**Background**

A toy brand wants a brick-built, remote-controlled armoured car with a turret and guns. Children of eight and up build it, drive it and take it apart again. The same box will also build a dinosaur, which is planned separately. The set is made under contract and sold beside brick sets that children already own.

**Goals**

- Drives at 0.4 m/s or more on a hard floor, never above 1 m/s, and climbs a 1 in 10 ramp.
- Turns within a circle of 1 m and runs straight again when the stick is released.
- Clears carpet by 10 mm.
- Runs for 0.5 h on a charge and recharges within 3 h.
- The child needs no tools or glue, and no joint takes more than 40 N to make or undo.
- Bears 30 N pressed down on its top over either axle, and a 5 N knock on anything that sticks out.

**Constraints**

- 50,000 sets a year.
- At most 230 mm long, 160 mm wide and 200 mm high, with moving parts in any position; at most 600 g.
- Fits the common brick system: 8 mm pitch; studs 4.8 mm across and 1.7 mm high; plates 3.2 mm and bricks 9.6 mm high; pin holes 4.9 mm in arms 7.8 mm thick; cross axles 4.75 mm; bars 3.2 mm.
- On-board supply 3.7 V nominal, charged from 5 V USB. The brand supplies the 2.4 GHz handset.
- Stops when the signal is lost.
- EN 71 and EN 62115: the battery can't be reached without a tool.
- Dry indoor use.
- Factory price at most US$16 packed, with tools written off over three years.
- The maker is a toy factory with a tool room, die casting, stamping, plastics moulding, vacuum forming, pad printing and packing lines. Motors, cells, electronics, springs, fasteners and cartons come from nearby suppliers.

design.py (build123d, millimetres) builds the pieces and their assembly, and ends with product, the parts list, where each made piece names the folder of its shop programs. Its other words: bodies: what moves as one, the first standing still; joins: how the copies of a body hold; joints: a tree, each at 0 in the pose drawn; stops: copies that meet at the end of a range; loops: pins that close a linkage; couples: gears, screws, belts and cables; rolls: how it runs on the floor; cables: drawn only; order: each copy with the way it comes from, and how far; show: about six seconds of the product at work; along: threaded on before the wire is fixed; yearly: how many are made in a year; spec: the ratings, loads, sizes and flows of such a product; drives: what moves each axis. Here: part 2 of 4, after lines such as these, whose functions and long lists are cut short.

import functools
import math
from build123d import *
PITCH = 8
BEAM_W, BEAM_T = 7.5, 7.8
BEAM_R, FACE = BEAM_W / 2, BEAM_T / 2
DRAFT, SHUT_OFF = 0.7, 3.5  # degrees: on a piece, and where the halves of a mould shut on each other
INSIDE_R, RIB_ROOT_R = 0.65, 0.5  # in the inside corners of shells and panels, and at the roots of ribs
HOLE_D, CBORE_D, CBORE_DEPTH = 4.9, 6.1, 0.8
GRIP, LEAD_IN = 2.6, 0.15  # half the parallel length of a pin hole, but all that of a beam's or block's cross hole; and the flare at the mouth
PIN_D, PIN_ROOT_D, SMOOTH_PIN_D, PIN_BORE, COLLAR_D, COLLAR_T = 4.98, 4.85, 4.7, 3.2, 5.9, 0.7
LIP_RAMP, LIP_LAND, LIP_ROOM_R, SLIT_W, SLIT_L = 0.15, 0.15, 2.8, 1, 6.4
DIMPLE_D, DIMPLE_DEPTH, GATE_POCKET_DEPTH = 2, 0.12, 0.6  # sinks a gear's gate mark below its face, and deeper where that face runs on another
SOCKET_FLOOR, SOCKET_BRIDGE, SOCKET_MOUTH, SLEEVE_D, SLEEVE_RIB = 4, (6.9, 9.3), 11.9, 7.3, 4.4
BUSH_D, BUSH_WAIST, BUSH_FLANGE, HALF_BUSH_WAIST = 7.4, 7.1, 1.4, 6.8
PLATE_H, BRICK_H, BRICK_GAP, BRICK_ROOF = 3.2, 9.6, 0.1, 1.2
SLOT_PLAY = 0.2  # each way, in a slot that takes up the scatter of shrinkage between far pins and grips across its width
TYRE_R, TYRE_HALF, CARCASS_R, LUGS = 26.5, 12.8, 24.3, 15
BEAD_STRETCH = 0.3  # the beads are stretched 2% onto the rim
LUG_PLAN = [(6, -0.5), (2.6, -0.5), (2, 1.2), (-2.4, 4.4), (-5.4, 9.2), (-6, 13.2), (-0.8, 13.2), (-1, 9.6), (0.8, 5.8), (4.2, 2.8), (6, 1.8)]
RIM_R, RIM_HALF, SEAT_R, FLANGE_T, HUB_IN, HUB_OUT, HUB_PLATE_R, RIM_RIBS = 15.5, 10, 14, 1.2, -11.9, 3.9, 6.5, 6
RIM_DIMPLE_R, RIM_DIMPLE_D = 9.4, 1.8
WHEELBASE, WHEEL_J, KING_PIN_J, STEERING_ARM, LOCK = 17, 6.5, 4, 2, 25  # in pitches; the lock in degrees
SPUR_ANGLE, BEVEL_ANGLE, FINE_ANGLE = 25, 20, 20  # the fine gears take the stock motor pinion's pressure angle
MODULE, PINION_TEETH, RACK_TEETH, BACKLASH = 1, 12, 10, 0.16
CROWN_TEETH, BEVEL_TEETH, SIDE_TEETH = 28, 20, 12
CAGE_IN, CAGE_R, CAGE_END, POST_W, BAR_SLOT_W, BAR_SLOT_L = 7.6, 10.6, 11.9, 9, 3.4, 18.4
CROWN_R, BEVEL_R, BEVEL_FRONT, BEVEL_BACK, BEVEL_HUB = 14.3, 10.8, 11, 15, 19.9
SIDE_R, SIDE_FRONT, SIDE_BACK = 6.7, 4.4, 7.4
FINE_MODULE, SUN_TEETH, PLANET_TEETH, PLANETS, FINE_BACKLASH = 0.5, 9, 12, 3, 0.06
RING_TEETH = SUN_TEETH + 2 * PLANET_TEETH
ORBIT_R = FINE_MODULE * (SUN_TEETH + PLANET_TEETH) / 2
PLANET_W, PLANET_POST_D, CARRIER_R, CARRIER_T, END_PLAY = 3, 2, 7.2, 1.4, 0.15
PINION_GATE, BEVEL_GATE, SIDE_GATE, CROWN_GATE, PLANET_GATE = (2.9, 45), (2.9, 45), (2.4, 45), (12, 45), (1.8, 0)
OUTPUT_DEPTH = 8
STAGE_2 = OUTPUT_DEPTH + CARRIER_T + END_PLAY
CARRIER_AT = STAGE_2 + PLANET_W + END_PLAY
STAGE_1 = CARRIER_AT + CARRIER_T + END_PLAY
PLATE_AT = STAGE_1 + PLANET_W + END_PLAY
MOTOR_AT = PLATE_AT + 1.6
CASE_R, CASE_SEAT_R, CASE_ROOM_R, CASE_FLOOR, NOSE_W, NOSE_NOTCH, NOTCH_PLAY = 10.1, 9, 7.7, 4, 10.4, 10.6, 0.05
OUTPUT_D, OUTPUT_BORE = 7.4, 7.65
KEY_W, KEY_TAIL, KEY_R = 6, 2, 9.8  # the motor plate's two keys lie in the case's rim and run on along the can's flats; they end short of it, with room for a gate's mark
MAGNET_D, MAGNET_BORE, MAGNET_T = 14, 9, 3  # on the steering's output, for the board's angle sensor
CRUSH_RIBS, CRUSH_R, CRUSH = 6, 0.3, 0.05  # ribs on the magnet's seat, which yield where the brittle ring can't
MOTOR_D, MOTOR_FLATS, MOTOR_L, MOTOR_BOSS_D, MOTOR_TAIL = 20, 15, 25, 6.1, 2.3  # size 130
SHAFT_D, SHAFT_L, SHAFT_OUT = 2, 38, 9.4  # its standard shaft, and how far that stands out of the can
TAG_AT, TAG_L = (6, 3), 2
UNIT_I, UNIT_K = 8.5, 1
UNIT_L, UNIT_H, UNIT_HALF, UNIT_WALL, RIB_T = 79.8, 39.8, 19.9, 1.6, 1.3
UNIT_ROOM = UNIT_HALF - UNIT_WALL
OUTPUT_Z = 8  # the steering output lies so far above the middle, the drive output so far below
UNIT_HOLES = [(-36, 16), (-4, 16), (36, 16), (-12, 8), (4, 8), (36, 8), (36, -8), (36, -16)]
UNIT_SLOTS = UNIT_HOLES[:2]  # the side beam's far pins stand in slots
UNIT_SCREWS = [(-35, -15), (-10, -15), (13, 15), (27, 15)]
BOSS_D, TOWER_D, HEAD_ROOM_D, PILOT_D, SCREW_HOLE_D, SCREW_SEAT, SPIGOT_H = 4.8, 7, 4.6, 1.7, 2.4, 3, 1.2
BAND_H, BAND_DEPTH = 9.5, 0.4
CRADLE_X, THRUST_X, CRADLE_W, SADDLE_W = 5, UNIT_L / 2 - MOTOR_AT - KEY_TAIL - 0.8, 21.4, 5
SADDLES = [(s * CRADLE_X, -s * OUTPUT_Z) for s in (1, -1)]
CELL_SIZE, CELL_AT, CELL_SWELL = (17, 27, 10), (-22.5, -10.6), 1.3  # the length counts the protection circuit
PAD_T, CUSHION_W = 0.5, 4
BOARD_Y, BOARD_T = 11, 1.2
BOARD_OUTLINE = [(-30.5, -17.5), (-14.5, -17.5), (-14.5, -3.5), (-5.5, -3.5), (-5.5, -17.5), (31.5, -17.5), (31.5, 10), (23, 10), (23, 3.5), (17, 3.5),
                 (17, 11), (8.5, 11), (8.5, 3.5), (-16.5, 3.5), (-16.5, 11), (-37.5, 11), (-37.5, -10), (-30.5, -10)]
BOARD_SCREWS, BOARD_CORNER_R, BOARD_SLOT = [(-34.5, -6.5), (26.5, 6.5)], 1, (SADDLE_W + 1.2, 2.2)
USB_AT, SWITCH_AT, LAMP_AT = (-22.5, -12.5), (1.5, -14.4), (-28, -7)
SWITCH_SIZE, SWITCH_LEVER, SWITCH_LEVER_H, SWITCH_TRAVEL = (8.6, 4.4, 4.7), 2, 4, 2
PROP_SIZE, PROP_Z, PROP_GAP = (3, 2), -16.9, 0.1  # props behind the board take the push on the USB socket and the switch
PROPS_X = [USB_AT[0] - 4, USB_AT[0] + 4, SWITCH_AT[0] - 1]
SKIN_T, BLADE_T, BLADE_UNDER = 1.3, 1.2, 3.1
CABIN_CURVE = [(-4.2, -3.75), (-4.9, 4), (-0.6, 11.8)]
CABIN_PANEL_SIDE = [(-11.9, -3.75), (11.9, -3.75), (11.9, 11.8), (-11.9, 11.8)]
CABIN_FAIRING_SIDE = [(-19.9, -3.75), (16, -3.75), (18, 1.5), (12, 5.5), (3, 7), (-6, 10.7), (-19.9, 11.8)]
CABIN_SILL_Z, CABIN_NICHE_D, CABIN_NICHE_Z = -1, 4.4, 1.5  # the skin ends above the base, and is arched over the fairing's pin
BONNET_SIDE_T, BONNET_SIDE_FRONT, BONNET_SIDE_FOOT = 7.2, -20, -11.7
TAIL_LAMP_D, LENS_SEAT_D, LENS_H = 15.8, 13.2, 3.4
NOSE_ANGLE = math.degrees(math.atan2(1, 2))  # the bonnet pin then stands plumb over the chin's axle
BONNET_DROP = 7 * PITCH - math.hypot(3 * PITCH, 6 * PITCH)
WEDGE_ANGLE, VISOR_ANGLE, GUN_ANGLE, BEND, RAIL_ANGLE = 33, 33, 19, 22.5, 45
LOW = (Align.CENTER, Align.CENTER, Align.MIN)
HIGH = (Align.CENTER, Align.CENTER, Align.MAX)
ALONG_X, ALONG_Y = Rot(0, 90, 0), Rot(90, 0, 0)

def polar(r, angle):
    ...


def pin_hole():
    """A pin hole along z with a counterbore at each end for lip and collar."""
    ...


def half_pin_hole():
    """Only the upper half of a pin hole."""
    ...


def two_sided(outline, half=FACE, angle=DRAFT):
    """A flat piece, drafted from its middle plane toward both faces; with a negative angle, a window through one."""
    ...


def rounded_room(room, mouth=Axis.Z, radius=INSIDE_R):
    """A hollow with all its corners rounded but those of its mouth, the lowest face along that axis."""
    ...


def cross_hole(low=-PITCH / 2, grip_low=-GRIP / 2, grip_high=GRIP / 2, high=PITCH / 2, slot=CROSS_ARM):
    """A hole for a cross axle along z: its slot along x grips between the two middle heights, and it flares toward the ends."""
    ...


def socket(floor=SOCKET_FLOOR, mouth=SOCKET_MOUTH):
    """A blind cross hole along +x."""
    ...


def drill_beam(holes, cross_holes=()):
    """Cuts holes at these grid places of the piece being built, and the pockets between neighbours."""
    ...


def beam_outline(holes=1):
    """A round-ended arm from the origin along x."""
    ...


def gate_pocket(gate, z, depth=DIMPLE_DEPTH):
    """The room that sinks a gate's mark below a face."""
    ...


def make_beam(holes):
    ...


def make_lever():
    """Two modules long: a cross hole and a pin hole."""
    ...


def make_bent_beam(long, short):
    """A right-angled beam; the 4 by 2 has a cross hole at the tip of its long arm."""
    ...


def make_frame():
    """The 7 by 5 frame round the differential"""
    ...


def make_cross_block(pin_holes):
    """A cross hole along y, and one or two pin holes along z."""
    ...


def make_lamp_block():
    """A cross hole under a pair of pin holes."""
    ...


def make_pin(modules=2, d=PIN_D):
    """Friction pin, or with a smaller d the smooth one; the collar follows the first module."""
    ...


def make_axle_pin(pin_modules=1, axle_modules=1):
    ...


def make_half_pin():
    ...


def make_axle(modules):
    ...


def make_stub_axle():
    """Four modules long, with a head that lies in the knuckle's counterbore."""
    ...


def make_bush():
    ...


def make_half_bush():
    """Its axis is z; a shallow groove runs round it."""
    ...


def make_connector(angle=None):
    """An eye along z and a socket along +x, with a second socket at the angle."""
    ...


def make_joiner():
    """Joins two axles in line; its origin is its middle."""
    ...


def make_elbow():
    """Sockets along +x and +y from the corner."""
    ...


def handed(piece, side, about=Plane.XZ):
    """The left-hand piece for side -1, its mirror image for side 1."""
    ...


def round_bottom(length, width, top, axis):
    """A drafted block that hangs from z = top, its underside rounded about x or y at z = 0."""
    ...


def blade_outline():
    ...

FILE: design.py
def make_nose_fairing(side=-1):
    """About its upright hole, which carries the rail; two pin holes ahead under a thin blade, a round tail behind."""
    nose, inner, outer, top = -0.2 - 2.5 * PITCH, PITCH + FACE, PITCH - FACE, FACE - 0.05
    with BuildPart() as fairing:
        with BuildSketch() as body:
            Polygon((nose, outer), (-PITCH + 3.4, outer), (-BEAM_R, -BEAM_R), (BEAM_R, -BEAM_R), (BEAM_R + 0.6, inner), (nose, inner), align=None)
            fillet(body.vertices().group_by(Axis.Y)[0], BEAM_R - 0.2)
        add(two_sided(body.sketch, top))
        extrude(Plane.XY.offset(BLADE_UNDER) * blade_outline(), amount=BLADE_T, dir=(0, 0, 1))
        with Locations((0, 0, top)):
            Cylinder(BEAM_R + 0.05, BLADE_T, align=LOW, mode=Mode.SUBTRACT)
        with Locations((BEAM_R - 1, PITCH)):
            Cylinder(BEAM_R - 0.05, SOCKET_MOUTH - BEAM_R + 0.8, rotation=(0, 90, 0), align=LOW)
        add(pin_hole(), mode=Mode.SUBTRACT)
        for i in (1, 2):
            add(Pos(-PITCH * i, PITCH) * ALONG_Y * pin_hole(), mode=Mode.SUBTRACT)
        add(Pos(0, PITCH) * socket(), mode=Mode.SUBTRACT)
        with BuildSketch(Plane.XY.offset(FACE - SKIN_T)) as pocket:
            with Locations((-0.6, PITCH - 0.3)):
                Rectangle(6, 5.4)
        extrude(pocket.sketch, amount=-BEAM_T, taper=-DRAFT, mode=Mode.SUBTRACT)
    return handed(fairing.part, side)


def inside_cabin(sink=0.0):
    """All that lies inboard of the cabin's bowed skin, set back by sink."""
    curve, far = [(y + sink, z) for y, z in CABIN_CURVE], 5 * PITCH
    with BuildPart() as inside:
        with BuildSketch(Plane.YZ):
            with BuildLine():
                ThreePointArc(*curve)
                Polyline(curve[-1], (curve[-1][0], far), (far, far), (far, -far), (curve[0][0], -far), curve[0])
            make_face()
        extrude(amount=far, both=True)
    return inside.part


def cabin_skin(outline, base_from, base_to):
    """Builds a bowed skin to the outline (x, z), on a base with an upright pin hole at the origin."""
    with BuildSketch(Plane.XZ) as side:
        Polygon(*outline, align=None)
    extrude(side.sketch, amount=PITCH, both=True)
    add(inside_cabin(SKIN_T + 0.1), mode=Mode.SUBTRACT)
    add(Pos((base_from + base_to) / 2) * Rot(90, 0, 0) * round_bottom(base_to - base_from - 0.4, BEAM_W - 0.1, PITCH, "x"))
    add(inside_cabin(), mode=Mode.INTERSECT)
    with BuildPart(mode=Mode.SUBTRACT):
        with BuildSketch(Plane.YZ.offset(base_from - 1)):
            Polygon((-PITCH, CABIN_SILL_Z + 0.1), (-PITCH, -FACE), (0.1 - BEAM_R, -FACE), (0.1 - BEAM_R, CABIN_SILL_Z), align=None)
        extrude(amount=base_to - base_from + 1.1)
        Cylinder(BEAM_R + 0.2, 2 * PITCH, mode=Mode.SUBTRACT)
    add(Rot(180, 0, 0) * half_pin_hole(), mode=Mode.SUBTRACT)
    Cylinder(HOLE_D / 2, FACE, align=LOW, mode=Mode.SUBTRACT)
    with BuildSketch(Plane.XY.offset(FACE - CBORE_DEPTH)) as lip_room:
        with Locations((0, PITCH / 2)):
            SlotCenterToCenter(PITCH, CBORE_D - 0.3, rotation=90)
    extrude(lip_room.sketch, amount=CBORE_DEPTH + 0.2, mode=Mode.SUBTRACT)
    add(Rot(0, 0, 180) * socket(-base_from - PITCH + 0.1, -base_from), mode=Mode.SUBTRACT)


def make_cabin_panel():
    with BuildPart() as panel:
        cabin_skin(CABIN_PANEL_SIDE, -SOCKET_MOUTH, SOCKET_MOUTH)
        add(socket(), mode=Mode.SUBTRACT)
    return panel.part


def make_cabin_fairing(side=-1):
    with BuildPart() as fairing:
        cabin_skin(CABIN_FAIRING_SIDE, -SOCKET_MOUTH - PITCH, FACE + 0.3)
        with BuildSketch(Plane.XZ.offset(BEAM_R + 0.3)):
            with Locations((0, CABIN_NICHE_Z)):
                Circle(CABIN_NICHE_D / 2)
        extrude(amount=PITCH, taper=-2, mode=Mode.SUBTRACT)
        with BuildSketch(Plane.XZ.offset(2.6)):
            with Locations((-PITCH + 0.2, 0)):
                Rectangle(5.8, 4.4)
        extrude(amount=-PITCH, taper=-DRAFT, mode=Mode.SUBTRACT)
    return handed(fairing.part, side)


def make_bonnet_link():
    """From the bonnet's cross axle at the origin to the nose; its top runs on as a blade. The holes lie along z."""
    nose = (-2 * PITCH, -BONNET_DROP)
    with BuildPart() as link:
        with BuildSketch() as outline:
            x, y = nose
            corners = [(x - BEAM_R, y - BEAM_R - 0.5), (BEAM_R, 0.3 - BEAM_R), (BEAM_R, BEAM_R + 0.3)]
            Polygon(*corners, (x / 2, BEAM_R - 0.7), (x - 5, y + 3.2), (x - 5, y + 2), (x - BEAM_R, y + 2), align=None)
            fillet([outline.vertices().sort_by_distance((*corner, 0))[0] for corner in corners], BEAM_R - 0.5)
        add(two_sided(outline.sketch))
        add(cross_hole(), mode=Mode.SUBTRACT)
        add(Pos(nose) * pin_hole(), mode=Mode.SUBTRACT)
        with BuildSketch() as window:
            with Locations((nose[0] / 2 + 0.2, nose[1] / 2)):
                Rectangle(7.4, 4.6, rotation=math.degrees(math.atan2(BONNET_DROP, 2 * PITCH)))
        add(two_sided(window.sketch, PITCH / 2, -DRAFT), mode=Mode.SUBTRACT)
    return link.part


def bonnet_side_outline(inset=0.0):
    front, foot, r = BONNET_SIDE_FRONT + inset, BONNET_SIDE_FOOT + inset, BEAM_R - inset
    with BuildSketch() as outline:
        with BuildLine():
            Polyline((front, foot + 4 - 1.4 * inset), (front, foot), (r, foot), (r, 0))
            RadiusArc((r, 0), (0, r), -r)
            TangentArc((0, r), (front, foot + 4 - 1.4 * inset), tangent=(-1, 0))
        make_face()
    return outline.sketch


def make_bonnet_side(side=-1):
    """A shell that is smooth toward +z, the outside, on the bonnet's cross axle."""
    with BuildPart() as shell:
        extrude(Plane.XY.offset(-FACE) * bonnet_side_outline(), amount=BONNET_SIDE_T, taper=DRAFT)
        with BuildSketch(Plane.XY.offset(-FACE)):
            add(bonnet_side_outline(SKIN_T))
            Circle(BEAM_R + 0.2, mode=Mode.SUBTRACT)
        room = extrude(amount=BONNET_SIDE_T - SKIN_T, taper=DRAFT, mode=Mode.PRIVATE)
        add(rounded_room(room), mode=Mode.SUBTRACT)
        add(cross_hole(), mode=Mode.SUBTRACT)
    return handed(shell.part, side, Plane.XY)


def make_tail_lamp():
    """A cup round a pin hole along z."""
    with BuildPart() as lamp:
        with BuildSketch(Plane.XZ):
            Polygon((0, -FACE), (TAIL_LAMP_D / 2 - 1.4, -FACE), (TAIL_LAMP_D / 2 - 0.1, 1.4 - FACE), (TAIL_LAMP_D / 2, FACE), (LENS_SEAT_D / 2, FACE), (LENS_SEAT_D / 2, FACE - 2),
                    (LENS_SEAT_D / 2 - 0.4, 1.4 - FACE), (BEAM_R + 0.3, 1.4 - FACE), (BEAM_R + 0.15, FACE), (0, FACE), align=None)
        revolve(axis=Axis.Z)
        add(pin_hole(), mode=Mode.SUBTRACT)
    return lamp.part


def make_tail_lens():
    """A dish on z = 0, with a spigot that presses into the lamp."""
    r, seat = TAIL_LAMP_D / 2, LENS_SEAT_D / 2 + 0.04
    with BuildPart() as lens:
        with BuildSketch(Plane.XZ):
            with BuildLine():
                TangentArc((0, LENS_H), (r, 0.8), tangent=(1, 0))
                Polyline((r, 0.8), (r, 0), (seat, 0), (seat, -1.5), (seat - 0.3, -1.8), (seat - 1.2, -1.8), (seat - 1.2, 0.9))
                TangentArc((0, LENS_H - SKIN_T), (seat - 1.2, 0.9), tangent=(1, 0))
                Line((0, LENS_H), (0, LENS_H - SKIN_T))
            make_face()
        revolve(axis=Axis.Z)
    return lens.part


# ======== Wheels, about z with +z outward

def make_rim():
    bead, web, web_t = RIM_HALF - FLANGE_T, 1.2, 1.4
    with BuildPart() as rim:
        with BuildSketch(Plane.XZ) as section:
            roots = [(11.5, web + web_t), (HUB_PLATE_R, web + web_t), (BUSH_D / 2 + 0.25, web), (12.5, web)]  # where the web meets barrel and hub
            outside = [(SEAT_R, 5), (RIM_R - 0.4, 5), (RIM_R - 0.4, 6.2), (SEAT_R, 6.2), (SEAT_R, bead), (RIM_R, bead), (RIM_R, RIM_HALF - 0.3), (RIM_R - 0.3, RIM_HALF)]
            Polygon(*[(r, -z) for r, z in reversed(outside)], *outside, (13.7, RIM_HALF), (12.8, bead), (12.7, 5.6), (11.6, 5), *roots[:2],
                    (HUB_PLATE_R - 0.1, HUB_OUT), (0, HUB_OUT), (0, HUB_IN), (BUSH_D / 2, HUB_IN), *roots[2:], (12.7, -bead), (13.6, -RIM_HALF), align=None)
            fillet([section.vertices().sort_by_distance((*root, 0))[0] for root in roots], web_t / 2)
        revolve(axis=Axis.Z)
        with BuildSketch(Plane.XY.offset(web + 0.3)):
            with PolarLocations(8.3, RIM_RIBS, start_angle=30):
                Rectangle(9.8, 1.9)
        extrude(amount=-RIM_HALF, taper=1.5)
        fillet([e for e in rim.edges(Select.NEW) if (e @ 0.5).Z > web + 0.4 - RIM_HALF], RIB_ROOT_R)
        with BuildSketch(Plane.XY.offset(web + web_t)):
            with Locations((0, HUB_PLATE_R)):
                Circle(1.7)
        extrude(amount=HUB_OUT - web - web_t)
        with Locations((0, 0, HUB_OUT)):
            with PolarLocations(5.1, 8, start_angle=22.5):
                Cylinder(0.55, 1.2, mode=Mode.SUBTRACT)
            with Locations((0, HUB_PLATE_R)):
                Cylinder(0.8, 1.6, mode=Mode.SUBTRACT)
        with Locations((0, 0, web + web_t)):
            with PolarLocations(RIM_DIMPLE_R, 2, start_angle=90):
                Cylinder(RIM_DIMPLE_D / 2, 1.6, mode=Mode.SUBTRACT)
        add(cross_hole(HUB_IN - 0.1, -3, 2.4, HUB_OUT + 0.1), mode=Mode.SUBTRACT)
    return rim.part


def make_tyre():
    """A hollow carcass with two staggered rows of hooked lugs that run down onto the side walls."""
    bead, seat = RIM_HALF - FLANGE_T - 0.05, SEAT_R - BEAD_STRETCH
    with BuildPart() as lug:
        with BuildSketch(Plane.XZ):
            with BuildLine():
                Polyline((TYRE_R, -2), (TYRE_R, 6.8), (TYRE_R - 0.7, 11.4), (CARCASS_R - 0.3, TYRE_HALF), (20.2, TYRE_HALF), (19.6, 11), (22.4, 9.6),
                         (23.2, -2), close=True)
            make_face()
        revolve(axis=Axis.Z)
        with BuildSketch(Plane.YZ.offset(RIM_R)):
            Polygon(*LUG_PLAN, align=None)
        extrude(amount=TYRE_R, dir=(1, 0, 0), mode=Mode.INTERSECT)
    with BuildPart() as tyre:
        with BuildSketch(Plane.XZ):
            with BuildLine():
                Polyline((23.5, -10), (CARCASS_R, -5), (CARCASS_R, 5), (23.5, 10))
                Polyline((21.5, -8.4), (CARCASS_R - 2.1, -4.6), (CARCASS_R - 2.1, 4.6), (21.5, 8.4))
                for s in (1, -1):
                    ThreePointArc((23.5, 10 * s), (22.8, 11.5 * s), (21.2, 12.1 * s))
                    ThreePointArc((21.2, 12.1 * s), (18.3, 11.7 * s), (RIM_R + 0.2, 10.2 * s))
                    Polyline((RIM_R + 0.2, 10.2 * s), (RIM_R + 0.2, bead * s), (seat, bead * s), (seat, 6.3 * s), (RIM_R, 6.3 * s), (17.6, 9.2 * s))
                    ThreePointArc((17.6, 9.2 * s), (19.9, 9.8 * s), (21.5, 8.4 * s))
            make_face()
        revolve(axis=Axis.Z)
        rows = (lug.part, Rot(0, 0, 180 / LUGS) * lug.part.mirror(Plane.XY))
        for row in rows:
            with PolarLocations(0, LUGS, start_angle=3):
                add(row)
    return tyre.part


# ======== Steering and final drive

STOP_NIB = 7.15  # from the arm's eye to the block that stops it at full lock


def make_knuckle():
    """The stub axle runs along z, outward; the king pins along y; the arm along x, with a nib that ends the lock."""
    arm, nib = STEERING_ARM * PITCH, 2
    with BuildPart() as knuckle:
        with BuildSketch():
            with Locations((arm / 2, 0)):
                Rectangle(arm + BEAM_W, BEAM_T - 0.2)
        extrude(amount=FACE, both=True, taper=DRAFT)
        with BuildSketch(Plane.XZ):
            with Locations((arm / 2, 0)):
                SlotCenterToCenter(arm, BEAM_W)
            Rectangle(BEAM_W, BEAM_T)
        extrude(amount=PITCH, both=True, mode=Mode.INTERSECT)
        with Locations((arm - (STOP_NIB - nib) * math.sin(math.radians(LOCK)), 0, (nib - STOP_NIB) * math.cos(math.radians(LOCK)))):
            Cylinder(nib, 4, rotation=(90, 0, 0))
        Cylinder(SMOOTH_PIN_D / 2, 2 * (PITCH + GRIP + 0.4), rotation=(90, 0, 0))
        chamfer(knuckle.edges().filter_by(GeomType.CIRCLE).filter_by(lambda e: abs(e.arc_center.Y) > PITCH), 0.3)
        for s in (1, -1):
            with Locations((0, s * (FACE + 0.4), 0)):
                Cone(1.1, 1.25, PITCH, rotation=(-90 * s, 0, 0), align=LOW, mode=Mode.SUBTRACT)
        add(pin_hole(), mode=Mode.SUBTRACT)
        add(Pos(arm) * ALONG_Y * pin_hole(), mode=Mode.SUBTRACT)
        with BuildSketch() as window:
            with Locations((arm / 2, 0)):
                RectangleRounded(6.6, 4.6, 1)
        add(two_sided(window.sketch, PITCH / 2, -DRAFT), mode=Mode.SUBTRACT)
    return knuckle.part


def gear_outline(teeth, root, base, tip, half_angle):
    """Teeth whose flank lies half_angle(r) from their middle, radial below the base circle; one tooth points along +x."""
    start, edges = max(root, base), []
    flank = [(r, half_angle(r)) for r in (start, 0.6 * start + 0.4 * tip, tip)]
    for k in range(teeth):
        mid, step = 2 * math.pi * k / teeth, 2 * math.pi / teeth
        rising, falling = ([polar(r, mid + s * a) for r, a in flank] for s in (-1, 1))
        foot = [polar(root, mid + a) for a in (-flank[0][1], flank[0][1], step / 2, step - flank[0][1])]
        edges += [Edge.make_three_point_arc(*rising), Edge.make_three_point_arc(rising[-1], polar(tip, mid), falling[-1]),
                  Edge.make_three_point_arc(*falling), Edge.make_three_point_arc(*foot[1:])]
        if base > root:
            edges += [Edge.make_line(foot[0], rising[0]), Edge.make_line(falling[0], foot[1])]
    return Face(Wire(edges))


def spur_outline(module, teeth, backlash, addendum=0.9, dedendum=1.15, pressure_angle=FINE_ANGLE):
    r, angle = module * teeth / 2, math.radians(pressure_angle)
    base, involute = r * math.cos(angle), lambda a: math.tan(a) - a
    return gear_outline(teeth, r - dedendum * module, base, r + addendum * module,
                        lambda at: (math.pi * module / 2 - backlash) / (2 * r) + involute(angle) - involute(math.acos(min(base / at, 1))))


def bevel_teeth(teeth, mate, front, back):
    """The toothed cone of a bevel gear between two planes, its apex at the origin and its axis along +z."""
    cone, reach = math.atan2(teeth, mate), MODULE * math.hypot(teeth, mate) / 2
    base = math.asin(math.sin(cone) * math.cos(math.radians(BEVEL_ANGLE)))
    involute = lambda a: math.acos(min(math.cos(a) / math.cos(base), 1)) / math.sin(base) - math.acos(min(math.tan(base) / math.tan(a), 1))
    radii = [math.tan(a) for a in (cone - math.atan(1.2 * MODULE / reach), base, cone + math.atan(0.9 * MODULE / reach))]
    section = lambda z: Plane.XY.offset(z) * gear_outline(teeth, *(z * r for r in radii),
                                                          lambda r: (math.pi / 2 - BACKLASH / MODULE) / teeth + involute(cone) - involute(math.atan(r / z)))
    with BuildPart() as toothed:
        loft([section(front), section(back)], ruled=True)
    return toothed.part


def make_pinion():
    with BuildPart() as pinion:
        extrude(spur_outline(MODULE, PINION_TEETH, BACKLASH, pressure_angle=SPUR_ANGLE), amount=GRIP + 0.3, both=True)
        with BuildSketch():
            Circle(BUSH_D / 2)
        extrude(amount=FACE - 0.1, both=True, taper=DRAFT)
        add(cross_hole(), mode=Mode.SUBTRACT)
        add(gate_pocket(PINION_GATE, FACE - 0.1), mode=Mode.SUBTRACT)
    return pinion.part


def make_rack():
    """The track rod: nine modules along x about its middle, the teeth sunk into its top."""
    line, step, lean = PITCH - MODULE * PINION_TEETH / 2, math.pi * MODULE, math.tan(math.radians(SPUR_ANGLE))
    tip, root, half = line + 0.9 * MODULE, line - 1.15 * MODULE, step / 4 - BACKLASH / 2
    with BuildPart() as rack:
        extrude(Pos(-KING_PIN_J * PITCH) * beam_outline(2 * KING_PIN_J + 1), amount=FACE - 0.05, both=True, taper=DRAFT)
        with BuildSketch(Plane.XZ):
            reach = step * (RACK_TEETH + 1) / 2
            Polygon((-reach + 0.6, root), (reach - 0.6, root), (reach + 1, PITCH / 2), (-reach - 1, PITCH / 2), align=None)
            with GridLocations(step, 0, RACK_TEETH, 1):
                Polygon(*[(s * (half + lean * (line - z)), z) for s, z in ((-1, root), (1, root), (1, tip), (-1, tip))], align=None, mode=Mode.SUBTRACT)
        extrude(amount=PITCH, both=True, mode=Mode.SUBTRACT)
        drill_beam([(s * j, 0) for s in (1, -1) for j in (KING_PIN_J - 1, KING_PIN_J)])
        with BuildSketch(Plane.XY.offset(root - SKIN_T)):
            RectangleRounded(4.8 * PITCH, BEAM_W - 2.8, 1)
        extrude(amount=-FACE, taper=-DRAFT, mode=Mode.SUBTRACT)
    return rack.part


def make_bevel_pinion():
    with BuildPart() as gear:
        add(bevel_teeth(BEVEL_TEETH, CROWN_TEETH, BEVEL_FRONT, BEVEL_BACK))
        Cylinder(BEVEL_R, 2 * BEVEL_HUB, mode=Mode.INTERSECT)
        with BuildSketch(Plane.XY.offset(BEVEL_BACK - 2)):
            Circle(6.6)
            Circle(BUSH_D / 2 + 0.1, mode=Mode.SUBTRACT)
        extrude(amount=3, mode=Mode.SUBTRACT)
        with BuildSketch(Plane.XY.offset(BEVEL_BACK - 2.2)):
            Circle(BUSH_D / 2 + 0.2)
        extrude(amount=BEVEL_HUB - BEVEL_BACK + 2.2, taper=DRAFT)
        add(cross_hole(BEVEL_FRONT - 0.1, BEVEL_BACK - GRIP, BEVEL_BACK + GRIP, BEVEL_HUB + 0.1), mode=Mode.SUBTRACT)
        add(gate_pocket(BEVEL_GATE, BEVEL_HUB), mode=Mode.SUBTRACT)
    return gear.part


def make_side_gear(spider=False):
    """A small bevel gear of the differential: with a cross hole for a half shaft, or as the spider with a round one."""
    with BuildPart() as gear:
        add(bevel_teeth(SIDE_TEETH, SIDE_TEETH, SIDE_FRONT, SIDE_BACK))
        Cylinder(SIDE_R, 4 * PITCH, mode=Mode.INTERSECT)
        if spider:
            Cylinder(PIN_BORE / 2 + 0.12, 4 * PITCH, mode=Mode.SUBTRACT)
        else:
            add(cross_hole(SIDE_FRONT - 0.1, SIDE_FRONT - 0.1, SIDE_BACK - 0.4, SIDE_BACK + 0.1), mode=Mode.SUBTRACT)
    return gear.part


def make_crown():
    """The crown wheel, which is also the lid of the differential's cage; its two tongues drive the posts and shut the bar in."""
    with BuildPart() as crown:
        add(Rot(0, 0, 180 / CROWN_TEETH) * bevel_teeth(CROWN_TEETH, BEVEL_TEETH, CAGE_IN + 0.5, CAGE_END))
        Cylinder(CROWN_R, 4 * PITCH, mode=Mode.INTERSECT)
        with BuildSketch(Plane.XY.offset(CAGE_IN)):
            Circle(CAGE_R)
        extrude(amount=2)
        with BuildSketch(Plane.XY.offset(CAGE_IN + 2)):
            Circle(CAGE_R + 0.2)
            Circle(BUSH_D / 2 + 0.2, mode=Mode.SUBTRACT)
        extrude(amount=3, mode=Mode.SUBTRACT)
        with Locations((0, 0, CAGE_IN + 2)):
            Cylinder(HOLE_D / 2 + 0.03, PITCH, mode=Mode.SUBTRACT)
        with BuildSketch(Plane.XY.offset(CAGE_IN)):
            grow = 2 * CAGE_IN * math.tan(math.radians(DRAFT)) + 0.04
            Rectangle(BAR_SLOT_L + grow, BAR_SLOT_W + grow)
            Rectangle(2 * CAGE_IN + 0.2, POST_W, mode=Mode.SUBTRACT)
        extrude(amount=BAR_SLOT_W / 2 - CAGE_IN, taper=DRAFT)
        add(gate_pocket(CROWN_GATE, CAGE_END, GATE_POCKET_DEPTH), mode=Mode.SUBTRACT)
    return crown.part


def make_cage():
    """A floor and two posts, each with a blind slot for the spider's bar and a tongue of the crown wheel."""
    floor = CAGE_END - 2
    with BuildPart() as cage:
        with BuildSketch(Plane.XY.offset(-floor)):
            Circle(CAGE_R)
            Rectangle(2 * CAGE_IN, 3 * CAGE_R, mode=Mode.SUBTRACT)
            Rectangle(3 * CAGE_R, POST_W, mode=Mode.INTERSECT)
        extrude(amount=floor + CAGE_IN, taper=DRAFT - 0.1)
        with BuildSketch(Plane.XY.offset(-floor)):
            Circle(CAGE_R)
        extrude(amount=floor - CAGE_IN, taper=DRAFT - 0.1)
        with Locations((0, 0, -floor)):
            Cylinder(BUSH_D / 2 + 0.2, CAGE_END - floor, align=HIGH)
            Cylinder(HOLE_D / 2 + 0.03, PITCH, mode=Mode.SUBTRACT)
        with BuildSketch():
            Rectangle(BAR_SLOT_L, BAR_SLOT_W)
        extrude(amount=CAGE_IN + 1, taper=-DRAFT, mode=Mode.SUBTRACT)
        Cylinder(BAR_SLOT_W / 2, BAR_SLOT_L, rotation=(0, 90, 0), mode=Mode.SUBTRACT)
    return cage.part


# ======== The two gear motors, along z from the face of the power unit inward

def planet_posts(z):
    with BuildPart() as post:
        Cylinder(PLANET_POST_D / 2, PLANET_W, align=LOW)
        chamfer(post.edges().sort_by(Axis.Z)[-1], 0.3)
    with Locations((0, 0, z)):
        with PolarLocations(ORBIT_R, PLANETS):
            add(post.part)


def ring_outline(eased):
    """The room inside the ring's teeth; eased widens it for draft."""
    return spur_outline(FINE_MODULE, RING_TEETH, -FINE_BACKLASH / 2 - 1.6 * eased, 1.05 + 2 * eased, 0.65 - 2 * eased)


def make_gear_case():
    """Ring teeth for both stages, a bearing for the output, two notches for the motor plate's keys and a square nose that the shells key."""
    front = UNIT_WALL + 0.15
    with BuildPart() as case:
        with Locations((0, 0, front)):
            Box(NOSE_W, NOSE_W, UNIT_WALL + 0.1, align=HIGH)
        chamfer(case.edges().filter_by(Axis.Z), 0.6)
        with BuildSketch(Plane.XY.offset(MOTOR_AT)):
            Circle(CASE_R)
        extrude(amount=front - MOTOR_AT, taper=DRAFT - 0.1)
        with BuildSketch(Plane.XY.offset(CASE_FLOOR)):
            Circle(CASE_ROOM_R)
        extrude(amount=STAGE_2 - CASE_FLOOR, taper=0.1 - DRAFT, mode=Mode.SUBTRACT)
        loft([Location((0, 0, z), 180 / RING_TEETH) * ring_outline(eased) for z, eased in ((STAGE_2 - END_PLAY, 0), (PLATE_AT + 0.1, 0.09))], ruled=True, mode=Mode.SUBTRACT)
        with BuildSketch(Plane.XY.offset(PLATE_AT)):
            Circle(CASE_SEAT_R - 0.01)
        extrude(amount=PITCH, taper=-DRAFT, mode=Mode.SUBTRACT)
        with Locations((0, 0, PLATE_AT)):
            Box(KEY_W + 0.1, 3 * CASE_R, PITCH, align=LOW, mode=Mode.SUBTRACT)
        with BuildSketch():
            Circle(OUTPUT_BORE / 2)
        extrude(amount=OUTPUT_DEPTH, taper=-DRAFT + 0.1, mode=Mode.SUBTRACT)
        with Locations((0, 0, CASE_FLOOR - 0.4)):
            Cone(OUTPUT_BORE / 2, OUTPUT_BORE / 2 + 0.4, 0.4, align=LOW, mode=Mode.SUBTRACT)
    return case.part


def make_output_carrier():
    """Its shoulder stops on the case's floor and seats the steering's magnet; a hollow between its posts clears the motor's shaft."""
    with BuildPart() as carrier:
        with BuildSketch(Plane.XY.offset(OUTPUT_DEPTH)):
            Circle(OUTPUT_D / 2 + 0.05)
        extrude(amount=0.1 - OUTPUT_DEPTH, taper=DRAFT - 0.1)
        chamfer(carrier.edges().sort_by(Axis.Z)[0], 0.3)
        with BuildSketch(Plane.XZ):
            seat, stop = MAGNET_BORE / 2 - 0.08, CASE_FLOOR + END_PLAY
            Polygon((0, stop), (seat - 0.2, stop), (seat, OUTPUT_DEPTH - MAGNET_T), (seat, OUTPUT_DEPTH), (CARRIER_R, OUTPUT_DEPTH), (CARRIER_R, OUTPUT_DEPTH + CARRIER_T),
                    (SHAFT_D / 2 + 0.6, OUTPUT_DEPTH + CARRIER_T), (SHAFT_D / 2 + 0.3, OUTPUT_DEPTH + CARRIER_T - 0.4), (0, OUTPUT_DEPTH + CARRIER_T - 0.4), align=None)
        revolve(axis=Axis.Z)
        with Locations((0, 0, OUTPUT_DEPTH - 2 * MAGNET_T / 3)), PolarLocations(MAGNET_BORE / 2 + CRUSH - CRUSH_R, CRUSH_RIBS):
            Cylinder(CRUSH_R, 2 * MAGNET_T / 3, align=LOW)
            Cone(CRUSH_R, CRUSH_R / 3, MAGNET_T / 4, rotation=(180, 0, 0), align=LOW)  # leads the ring on
        planet_posts(OUTPUT_DEPTH + CARRIER_T)
        add(cross_hole(0, OUTPUT_DEPTH - 2.9, OUTPUT_DEPTH, OUTPUT_DEPTH), mode=Mode.SUBTRACT)
    return carrier.part


def make_magnet():
    """Its poles lie on x. The press's jig sets them square to the socket; at straight ahead they stand upright, and the sensor faces the line between them.

    At the factory's test the controller stores the readings there and at both locks."""
    with BuildPart() as magnet:
        with BuildSketch(Plane.XY.offset(OUTPUT_DEPTH - MAGNET_T)):
            Circle(MAGNET_D / 2)
            Circle(MAGNET_BORE / 2, mode=Mode.SUBTRACT)
        extrude(amount=MAGNET_T)
    return magnet.part


def make_sun_carrier():
    """The first stage's carrier, with the second stage's sun; the end of the motor's shaft runs in its bore and centres it."""
    with BuildPart() as carrier:
        with Locations((0, 0, CARRIER_AT)):
            Cylinder(CARRIER_R, CARRIER_T, align=LOW)
        extrude(Plane.XY.offset(STAGE_2) * spur_outline(FINE_MODULE, SUN_TEETH, FINE_BACKLASH, dedendum=1.05), amount=CARRIER_AT - STAGE_2, dir=(0, 0, 1))
        Cylinder(SHAFT_D / 2 + 0.08, 3 * PLATE_AT, mode=Mode.SUBTRACT)
        chamfer(carrier.faces().sort_by(Axis.Z)[-1].inner_wires()[0].edges(), 0.3)
        planet_posts(CARRIER_AT + CARRIER_T)
    return carrier.part


def make_planet():
    with BuildPart() as planet:
        extrude(spur_outline(FINE_MODULE, PLANET_TEETH, FINE_BACKLASH), amount=PLANET_W, dir=(0, 0, 1))
        Cylinder(PLANET_POST_D / 2 + 0.1, 3 * PLANET_W, mode=Mode.SUBTRACT)
        add(gate_pocket(PLANET_GATE, PLANET_W, GATE_POCKET_DEPTH), mode=Mode.SUBTRACT)
    return planet.part


def make_motor_plate():
    """Closes the gear case and centres the motor by its boss. Its keys clock the can to the case, and pass an axle's push on to the thrust cradle."""
    with BuildPart() as plate:
        with Locations((0, 0, PLATE_AT)):
            Box(KEY_W, 2 * KEY_R, MOTOR_AT + KEY_TAIL - PLATE_AT, align=LOW)
        with Locations((0, 0, MOTOR_AT)):
            Box(2 * KEY_W, MOTOR_FLATS + 0.1, PITCH, align=LOW, mode=Mode.SUBTRACT)
        chamfer(plate.edges().filter_by(Axis.X).group_by(Axis.Z)[-1].sort_by(Axis.Y)[1:3] + plate.edges().filter_by(Axis.Y).group_by(Axis.Z)[0], 0.3)
        with BuildSketch(Plane.XZ):
            r = CASE_SEAT_R + 0.03
            Polygon((0, PLATE_AT), (r - 0.3, PLATE_AT), (r, PLATE_AT + 0.3), (r, MOTOR_AT), (0, MOTOR_AT), align=None)
        revolve(axis=Axis.Z)
        Cylinder(MOTOR_BOSS_D / 2 - 0.015, 3 * MOTOR_AT, mode=Mode.SUBTRACT)
        with Locations((0, 0, MOTOR_AT - 0.3)):
            Cone(MOTOR_BOSS_D / 2 - 0.015, MOTOR_BOSS_D / 2 + 0.3, 0.3, align=LOW, mode=Mode.SUBTRACT)
    return plate.part


def motor_outline(grow=0.0):
    with BuildSketch() as outline:
        Circle(MOTOR_D / 2 + grow)
        Rectangle(2 * MOTOR_D, MOTOR_FLATS + 2 * grow, mode=Mode.INTERSECT)
    return outline.sketch


def make_motor():
    """The can of a size 130 motor with its bosses and two solder tags."""
    with BuildPart() as motor:
        extrude(Plane.XY.offset(MOTOR_AT) * motor_outline(), amount=MOTOR_L)
        with Locations((0, 0, PLATE_AT + 0.1)):
            Cylinder(MOTOR_BOSS_D / 2, MOTOR_AT - PLATE_AT - 0.1 + MOTOR_L + MOTOR_TAIL, align=LOW)
            Cylinder(SHAFT_D / 2 + 0.03, SHAFT_L, align=LOW, mode=Mode.SUBTRACT)
        with Locations((0, 0, MOTOR_AT + 2)):
            Cylinder(6.6, MOTOR_L - 7, align=LOW, mode=Mode.SUBTRACT)
        with Locations(*[(TAG_AT[0], s * TAG_AT[1], MOTOR_AT + MOTOR_L) for s in (1, -1)]):
            Box(0.4, 1.6, TAG_L, align=LOW)
    return motor.part


def make_rotor():
    with BuildPart() as rotor:
        with Locations((0, 0, MOTOR_AT - SHAFT_OUT)):
            Cylinder(SHAFT_D / 2, SHAFT_L, align=LOW)
        with Locations((0, 0, MOTOR_AT + 2.1)):
            Cylinder(6.3, MOTOR_L - 7.2, align=LOW)
    return rotor.part


def make_motor_pinion():
    """Pressed on as far as a shim of the end play on the motor's boss; its teeth are chamfered where they enter the planets."""
    with BuildPart() as pinion:
        extrude(Plane.XY.offset(STAGE_1 + 0.1) * spur_outline(FINE_MODULE, SUN_TEETH, FINE_BACKLASH, 1, 1.25), amount=PLANET_W, dir=(0, 0, 1))
        with Locations((0, 0, STAGE_1)):
            Cone(FINE_MODULE * SUN_TEETH / 2, FINE_MODULE * SUN_TEETH / 2 + PITCH, PITCH, align=LOW, mode=Mode.INTERSECT)
        Cylinder(SHAFT_D / 2 - 0.01, 3 * PLATE_AT, mode=Mode.SUBTRACT)
    return pinion.part


# ======== The power unit's shells, about its middle in the car's axes

def across(side, y):
    """The plane at y from the split toward that side, facing -y for either side; (x, z) are the car's."""
    return Plane((0, side * y, 0), x_dir=(1, 0, 0), z_dir=(0, -1, 0))


def shell_stand(side, outlines, down_to, taper=DRAFT - 0.1):
    """Raises ribs or posts from these outlines in a shell's side wall toward the split, and rounds their roots."""
    wall = (0, side * (UNIT_ROOM + 0.2), 0)
    for outline in outlines.faces():
        with BuildPart() as rib:
            with Locations(wall):
                Box(UNIT_L + PITCH, 0.4, UNIT_H + PITCH)
            extrude(outline, amount=UNIT_ROOM + 0.2 - down_to, dir=(0, -side, 0), taper=taper)
            fillet(rib.edges(Select.NEW), RIB_ROOT_R)
            Box(UNIT_L - UNIT_WALL, 2 * UNIT_HALF, UNIT_H - UNIT_WALL, mode=Mode.INTERSECT)
        add(rib.part)


def shell_posts(side, places, d, down_to):
    """Drafted posts from a shell's side wall toward the split."""
    with BuildSketch(across(side, UNIT_ROOM + 0.2)) as circles:
        with Locations(*places):
            Circle(d / 2 + (UNIT_ROOM - down_to) * math.tan(math.radians(DRAFT)))
    shell_stand(side, circles.sketch, down_to, DRAFT)


def screw_webs(side, width, places=UNIT_SCREWS):
    """Ties the screw posts that stand near a wall fully to it."""
    with BuildSketch(across(side, UNIT_ROOM + 0.2)) as webs:
        for x, z in places:
            reach = [UNIT_L / 2 - 0.8 - abs(x), UNIT_H / 2 - 0.8 - abs(z)]
            near = [r < PITCH for r in reach]
            if any(near):
                with Locations(tuple(v + math.copysign(r / 2, v) * n for v, r, n in zip((x, z), reach, near))):
                    Rectangle(*[r if n else width for r, n in zip(reach, near)])
    shell_stand(side, webs.sketch, 0.1)


def shell_holes(side, places, d, start, end, taper=0.0):
    with BuildSketch(across(side, start)) as circles:
        for at in places:
            with Locations(at):
                SlotCenterToCenter(2 * SLOT_PLAY, d) if at in UNIT_SLOTS else Circle(d / 2)
    extrude(circles.sketch, amount=side * (start - end), taper=taper, mode=Mode.SUBTRACT)


def nose_notches(length):
    """The two notches that key the gear cases by the corners of their noses. Their edges lean, for the mould's shut-off and as a lead-in."""
    depth, floor = NOSE_NOTCH / 2, NOSE_W / 2 + NOTCH_PLAY
    mouth = floor + depth * math.tan(math.radians(SHUT_OFF))
    with BuildPart() as notches:
        for s in (1, -1):
            with BuildSketch(Plane.YZ.offset(s * UNIT_L / 2)):
                with Locations((0, -s * OUTPUT_Z)):
                    Polygon((depth, floor), (0, mouth), (-depth, floor), (-depth, -floor), (0, -mouth), (depth, -floor), align=None)
            extrude(amount=length / 2, both=True)
    return notches.part


def shell_tub(side):
    """Builds what both shells share: the tub, the bosses for the pin holes, the notches for the gear cases and the sunk band."""
    with BuildSketch(across(side, 0)) as outside:
        RectangleRounded(UNIT_L, UNIT_H, 2)
    extrude(outside.sketch, amount=-side * UNIT_HALF, taper=DRAFT)
    with BuildSketch(across(side, 0)) as inside:
        Rectangle(UNIT_L - 2 * UNIT_WALL, UNIT_H - 2 * UNIT_WALL)
    room = extrude(inside.sketch, amount=-side * UNIT_ROOM, taper=DRAFT, mode=Mode.PRIVATE)
    add(rounded_room(room, Axis((0, 0, 0), (0, side, 0)), UNIT_WALL / 2), mode=Mode.SUBTRACT)
    shell_posts(side, UNIT_HOLES, BEAM_W - 0.4, 2 * PITCH - FACE)
    add(nose_notches(2 * UNIT_WALL + 1), mode=Mode.SUBTRACT)
    with Locations((-PITCH - 0.2, side * UNIT_HALF, -UNIT_H / 2)):
        Box(UNIT_L, 2 * BAND_DEPTH, 2 * BAND_H, mode=Mode.SUBTRACT)


def shell_pin_holes(side):
    """The pin holes, with room for the lips behind them."""
    with Locations(*[(x, side * 2 * PITCH, z) for x, z in UNIT_HOLES if (x, z) not in UNIT_SLOTS]):
        add(Rot(-90 * side, 0, 0) * half_pin_hole(), mode=Mode.SUBTRACT)
    shell_holes(side, UNIT_SLOTS, HOLE_D, 2 * PITCH, UNIT_HALF, -DRAFT)
    shell_holes(side, UNIT_SLOTS, CBORE_D - 0.1, UNIT_HALF - CBORE_DEPTH, UNIT_HALF + 0.1, -DRAFT)
    shell_holes(side, UNIT_HOLES, HOLE_D, 2 * PITCH, 2 * PITCH - FACE, -DRAFT)
    shell_holes(side, UNIT_HOLES, 2 * LIP_ROOM_R, 2 * PITCH - FACE + CBORE_DEPTH, -0.1, -DRAFT)


def shell_rib(side, at, size, down_to=0.1, radius=0.0):
    """A drafted rib from a shell's side wall toward the split; size is that of its root."""
    with BuildSketch(across(side, UNIT_ROOM + 0.2)) as root:
        with Locations(at):
            RectangleRounded(*size, radius) if radius else Rectangle(*size)
    shell_stand(side, root.sketch, down_to)


def motor_seat(x, z, play):
    """Cuts the can's outline out of the rib at this place."""
    extrude(Plane((x, 0, z), x_dir=(0, 1, 0), z_dir=(1, 0, 0)) * motor_outline(play), amount=RIB_T, both=True, mode=Mode.SUBTRACT)


def make_left_shell():
    """It carries all that is wired: the gear motors in cradles, the cell in its pocket, and the board on posts and props.

    An axle's push goes from the motor plate into the thrust cradle, which the wall and a spine brace. Each motor's other cradle stops the opposite can's tail."""
    side, root = -1, RIB_T + 0.4
    (cell_x, cell_z), (cell_l, _, cell_h) = CELL_AT, CELL_SIZE
    with BuildPart() as shell:
        shell_tub(side)
        for s in (1, -1):
            for x in (CRADLE_X, THRUST_X):
                shell_rib(side, (s * x, -s * OUTPUT_Z), (root, CRADLE_W))
                motor_seat(s * x, -s * OUTPUT_Z, 0.1)
                with BuildSketch(Plane((s * x, 0, -s * OUTPUT_Z), x_dir=(0, 1, 0), z_dir=(1, 0, 0))):
                    Polygon(*[(y, k * (MOTOR_FLATS / 2 + flare)) for y, k, flare in ((0, 1, 0.5), (-1, 1, 0), (-1, -1, 0), (0, -1, 0.5))], align=None)
                extrude(amount=RIB_T, both=True, mode=Mode.SUBTRACT)
            shell_rib(side, (s * (CRADLE_X + THRUST_X) / 2, s * (CRADLE_W / 2 - OUTPUT_Z - root / 2)), (THRUST_X - CRADLE_X, root))
        # The cell's pocket: a broad wall that leaves it room to swell, an end wall, and opposite them the props with their round edges
        wall_z, wall_l = cell_z + cell_h / 2 + CELL_SWELL + root / 2, cell_l - 4
        shell_rib(side, (root / 2 - THRUST_X - wall_l / 2, wall_z), (wall_l, root))
        with Locations((cell_x, 0, wall_z - root / 2 - 0.1)):
            Box(cell_l, 2, 1.2, rotation=(30, 0, 0), mode=Mode.SUBTRACT)
        shell_rib(side, (cell_x + cell_l / 2 + 0.3 + root / 2, cell_z + 2.5), (root, 4), radius=0.7)
        for x in PROPS_X:
            shell_rib(side, (x, PROP_Z - 0.5), (PROP_SIZE[0] + 0.4, PROP_SIZE[1] + 1.4), radius=0.9)
        with BuildSketch(across(side, 0.2)):
            with Locations(*[(x, PROP_Z) for x in PROPS_X]):
                RectangleRounded(*PROP_SIZE, 0.7)
        extrude(amount=side * (BOARD_Y - PROP_GAP + 0.2), taper=DRAFT - 0.1)
        shell_posts(side, UNIT_SCREWS, BOSS_D, -SPIGOT_H)
        shell_posts(side, BOARD_SCREWS, BOSS_D, -BOARD_Y)
        screw_webs(side, BOSS_D - 0.6, UNIT_SCREWS + BOARD_SCREWS)
        shell_pin_holes(side)
        shell_holes(side, UNIT_SCREWS, PILOT_D + 0.1, -SPIGOT_H, 9.5, DRAFT - 0.1)
        shell_holes(side, BOARD_SCREWS, PILOT_D + 0.1, -BOARD_Y, 0, DRAFT - 0.1)
    return shell.part

def make_right_shell():
    """The lid, to which nothing is wired. Its saddles hold the motors in their cradles; it has the openings for the charging socket, the switch and the lamp."""
    side = 1
    with BuildPart() as shell:
        shell_tub(side)
        for x, z in SADDLES:
            shell_rib(side, (x, z), (RIB_T + 0.4, SADDLE_W), MOTOR_D / 2 - 1)
            motor_seat(x, z, 0)
        shell_posts(side, UNIT_SCREWS, TOWER_D, 0.05)
        screw_webs(side, TOWER_D - 0.6)
        shell_pin_holes(side)
        shell_holes(side, UNIT_SCREWS, HEAD_ROOM_D, SCREW_SEAT, UNIT_HALF + 1, -DRAFT)
        shell_holes(side, UNIT_SCREWS, BOSS_D + 0.2, 0, SPIGOT_H)
        shell_holes(side, UNIT_SCREWS, BOSS_D + 0.9, 0, 0.4, 45)
        shell_holes(side, UNIT_SCREWS, SCREW_HOLE_D, 0, SCREW_SEAT)
        with BuildSketch(across(side, UNIT_ROOM)):
            with Locations(USB_AT):
                RectangleRounded(9, 4.2, 1)  # micro USB type B
            with Locations(SWITCH_AT):
                Rectangle(CAP_KNOB[0] + SWITCH_TRAVEL + 0.8, CAP_KNOB[1] + 0.6)
            with Locations(LAMP_AT):
                Circle(1)
        extrude(amount=-2 * UNIT_WALL, mode=Mode.SUBTRACT)
    return shell.part


# ======== The board and what stands on it, with z from the board's top toward the right shell

CAP_KNOB, CAP_FLANGE = (4.6, 4.2), (9.6, 5.4)


def on_board(place):
    """The unit's (x, z) as the board's (x, y)."""
    return place[0], -place[1]


def make_board():
    with BuildPart() as board:
        with BuildSketch() as outline:
            Polygon(*[on_board(p) for p in reversed(BOARD_OUTLINE)], align=None)
            fillet(outline.vertices(), BOARD_CORNER_R)
            with Locations(*[on_board(p) for p in BOARD_SCREWS]):
                Circle(SCREW_HOLE_D / 2, mode=Mode.SUBTRACT)
            with Locations(on_board(SADDLES[0])):
                SlotOverall(*BOARD_SLOT, rotation=90, mode=Mode.SUBTRACT)
        extrude(amount=BOARD_T)
    return board.part


def make_switch():
    with BuildPart() as switch:
        Box(*SWITCH_SIZE, align=LOW)
        with Locations((0, 0, 2)):
            Box(SWITCH_LEVER + SWITCH_TRAVEL, SWITCH_LEVER + 0.1, PITCH, align=LOW, mode=Mode.SUBTRACT)
    return switch.part


def make_switch_lever():
    with BuildPart() as lever:
        with Locations((0, 0, 2)):
            Box(SWITCH_LEVER, SWITCH_LEVER, SWITCH_SIZE[2] + SWITCH_LEVER_H - 2, align=LOW)
    return lever.part


def make_switch_cap():
    with BuildPart() as cap:
        with Locations((0, 0, SWITCH_SIZE[2] + 0.15)):
            Box(*CAP_FLANGE, 1.1, align=LOW)
        with BuildSketch(Plane.XY.offset(SWITCH_SIZE[2] + 0.15)):
            Rectangle(*CAP_KNOB)
        extrude(amount=SWITCH_LEVER_H + 1, taper=DRAFT)
        with Locations((0, 0, SWITCH_SIZE[2])):
            Box(SWITCH_LEVER + 0.12, SWITCH_LEVER + 0.12, SWITCH_LEVER_H - 2.4, align=LOW, mode=Mode.SUBTRACT)
            Box(SWITCH_LEVER - 0.03, SWITCH_LEVER - 0.03, SWITCH_LEVER_H + 0.1, align=LOW, mode=Mode.SUBTRACT)
    return cap.part


def make_usb_socket():
    """An upright micro USB type B receptacle."""
    with BuildPart() as usb:
        with BuildSketch():
            RectangleRounded(7.6, 2.6, 0.6)
        extrude(amount=6.6)
        with BuildSketch(Plane.XY.offset(2.6)):
            RectangleRounded(6.9, 1.85, 0.4)
            Rectangle(5, 0.6, mode=Mode.SUBTRACT)
        extrude(amount=5, mode=Mode.SUBTRACT)
    return usb.part


# Wide, high, deep: JST PH with three ways, JST GH with two, and JST GH with three, so that no plug fits another's socket
CELL_PLUG, MOTOR_PLUG, STEER_PLUG = (7.8, 4.4, 6), (3.8, 3.2, 4), (5, 3.2, 4)
CELL_WAYS, MOTOR_WAYS = 2, 1.25  # their pitches


def make_lead_socket(wide, high, deep):
    """A side-entry header whose mouth faces +x, with a slot for the plug's key."""
    with BuildPart() as header:
        Box(deep + 1, wide + 1.6, high + 1, align=LOW)
        with Locations((0.6, 0, 0.5)):
            Box(deep, wide, high, align=LOW, mode=Mode.SUBTRACT)
            Box(deep, 1.4, high + 1, align=LOW, mode=Mode.SUBTRACT)
    return header.part


def make_lead_plug(wide, high, deep):
    with BuildPart() as plug:
        with Locations((1.1, 0, 0.5)):
            Box(deep + 1, wide + 0.02, high, align=LOW)
            Box(deep + 1, 1.2, high + 0.4, align=LOW)
    return plug.part


def make_cell():
    with BuildPart() as cell:
        Box(*CELL_SIZE)
        fillet(cell.edges().filter_by(Axis.Y), 2)
    return cell.part


def make_cell_pad():
    """It lies clear of the rounded roots of the pocket's ribs."""
    with BuildPart() as pad:
        Box(CELL_SIZE[0] - 2 * RIB_ROOT_R, PAD_T, CELL_SIZE[2] - 2 * RIB_ROOT_R)
    return pad.part


def make_cell_cushion():
    """Squeezed between the board and the cell's end, beside the USB socket's legs."""
    with BuildPart() as cushion:
        Box(CELL_SIZE[0] - 2, UNIT_ROOM + BOARD_Y - PAD_T - CELL_SIZE[1], CUSHION_W, align=(Align.CENTER, Align.MAX, Align.MAX))
    return cushion.part


def make_screw(length):
    """Pan-head tapping screw 2.2."""
    with BuildPart() as screw:
        with BuildSketch(Plane.XZ):
            Polygon((0, -length), (0.2, -length), (1.1, 1.76 - length), (1.1, 0), (2.1, 0), (2.1, 1.06), (1.4, 1.83), (0, 1.83), align=None)
        revolve(axis=Axis.Z)
        with Locations((0, 0, 1.83)):
            Box(2.2, 0.5, 2, mode=Mode.SUBTRACT)
            Box(0.5, 2.2, 2, mode=Mode.SUBTRACT)
    return screw.part


# ======== Where the elements stand. The grid counts pitches: i aft of the front axle, j out to the left, k above the axles.

AFT, FWD, OUT, IN, UP, DOWN = (Vector(v) for v in ((1, 0, 0), (-1, 0, 0), (0, -1, 0), (0, 1, 0), (0, 0, 1), (0, 0, -1)))


def grid(i, j, k):
    return Vector(PITCH * i, -PITCH * j, TYRE_R + PITCH * k)


def rising(angle):
    """Aft, raised by the angle."""
    return AFT.rotate(Axis.Y, -angle)


def splayed(angle):
    """Aft, swung out to the left by the angle."""
    return AFT.rotate(Axis.Z, -angle)


def across_car(v):
    return Vector(v.X, -v.Y, v.Z)


def place(at, x, z=None, y=None):
    """At a point or a grid place, with the piece's x and its z (or y) along these directions."""
    return Location(Plane(grid(*at) if isinstance(at, tuple) else at, x_dir=x, z_dir=x.cross(y) if z is None else z))


def right(at, x, z=None, y=None):
    """The mirror image of a place on the left side."""
    return place(*(v if v is None else across_car(v) for v in (grid(*at) if isinstance(at, tuple) else at, x, z, y)))


def both(spots, x, z=None, y=None):
    return [side(at, x, z, y) for at in spots for side in (place, right)]


def bent_pair(at, first, second, face):
    """A bent connector on each side, its arms along first and second and its closed side toward face."""
    sides = ((at, first, second, face), tuple(map(across_car, (at, first, second, face))))
    return [place(p, a if a.cross(b).dot(n) > 0 else b, n) for p, a, b, n in sides]


NOSE_UP, NOSE_DOWN = rising(NOSE_ANGLE), rising(NOSE_ANGLE - 90)
CHIN_AXLE, BONNET_AXLE, RAIL_POST, VISOR_PIVOT = (-1, 0, 0), (1, 0, 7), (-1, 4, 6), (3, 0, 6)
ROLL_BAR_FRONT, ROLL_BAR_KNEE, GUN_PIVOT, AERIAL_AXLE = (5, 4, 9), (11, 4, 9), (8, 1.5, 11), (9, 2, 10)


def nose(up, down, j=0):
    """So many pitches up the bonnet and down the snout from the nose's corner."""
    return grid(*CHIN_AXLE) + (NOSE_UP * (up - 1) + NOSE_DOWN * (down - 6) + OUT * j) * PITCH


WEDGE_UP, WEDGE_FACE = rising(WEDGE_ANGLE), rising(WEDGE_ANGLE + 90)
WEDGE_AT = nose(3, 0, 1) - WEDGE_UP * PITCH + WEDGE_FACE * FACE
VISOR_UP, VISOR_FACE = rising(90 - VISOR_ANGLE), rising(180 - VISOR_ANGLE)
AIM = rising(180 - GUN_ANGLE)
RAIL_WAYS = [splayed(RAIL_ANGLE + BEND * n) for n in (1, 0, -1)]
RAIL_KNEE = grid(*RAIL_POST) + RAIL_WAYS[1] * 3 * PITCH
DECK_K = 6.5
ROOF_K = DECK_K + (PLATE_H + 2 * BRICK_H) / PITCH
PLATE_K, BRICK_K = PLATE_H / PITCH, BRICK_H / PITCH


def visor(up, out, j):
    """Pitches up the visor's slope, millimetres out from its pivot, pitches to the left."""
    return grid(*VISOR_PIVOT) + (VISOR_UP * up + OUT * j) * PITCH + VISOR_FACE * out


def lamp(j, ahead=0):
    return nose(0, 1, j) + UP * PITCH + FWD * ahead


def gun(along):
    return grid(*GUN_PIVOT) + AIM * along


UNIT = grid(UNIT_I, 0, UNIT_K)
DIFFERENTIAL = grid(WHEELBASE, 0, 0)
GEAR_MOTORS = {"drive": place(UNIT + Vector(UNIT_L / 2, 0, -OUTPUT_Z), IN, FWD), "steering": place(UNIT + Vector(-UNIT_L / 2, 0, OUTPUT_Z), IN, AFT)}


def planet_places(motor, depth):
    return [motor * Rot(0, 0, 360 * n / PLANETS) * Location((ORBIT_R, 0, depth), 180 / PLANET_TEETH) for n in range(PLANETS)]


def in_unit(at, y):
    return UNIT + Vector(at[0], y, at[1])


def on_top(at, facing=AFT):
    return place(in_unit(at, BOARD_Y + BOARD_T), facing, IN)


if __name__ == "__main__":
    beam = {n: make_beam(n) for n in (1, 3, 5, 7, 9, 11, 15)}
    axle = {n: make_axle(n) for n in (2, 3, 4, 5, 6, 7, 9)}
    lever, bent_5x3, bent_4x2, frame = make_lever(), make_bent_beam(5, 3), make_bent_beam(4, 2), make_frame()
    cross_block, long_cross_block, lamp_block = make_cross_block(1), make_cross_block(2), make_lamp_block()
    pin, long_pin, smooth_pin, half_pin = make_pin(), make_pin(3), make_pin(2, SMOOTH_PIN_D), make_half_pin()
    axle_pin, long_pin_axle, long_axle_pin = make_axle_pin(), make_axle_pin(2, 1), make_axle_pin(1, 2)
    stub_axle, bush, half_bush, joiner, elbow = make_stub_axle(), make_bush(), make_half_bush(), make_joiner(), make_elbow()
    end_connector, square_connector, bent_connector = make_connector(), make_connector(90), make_connector(180 - BEND)
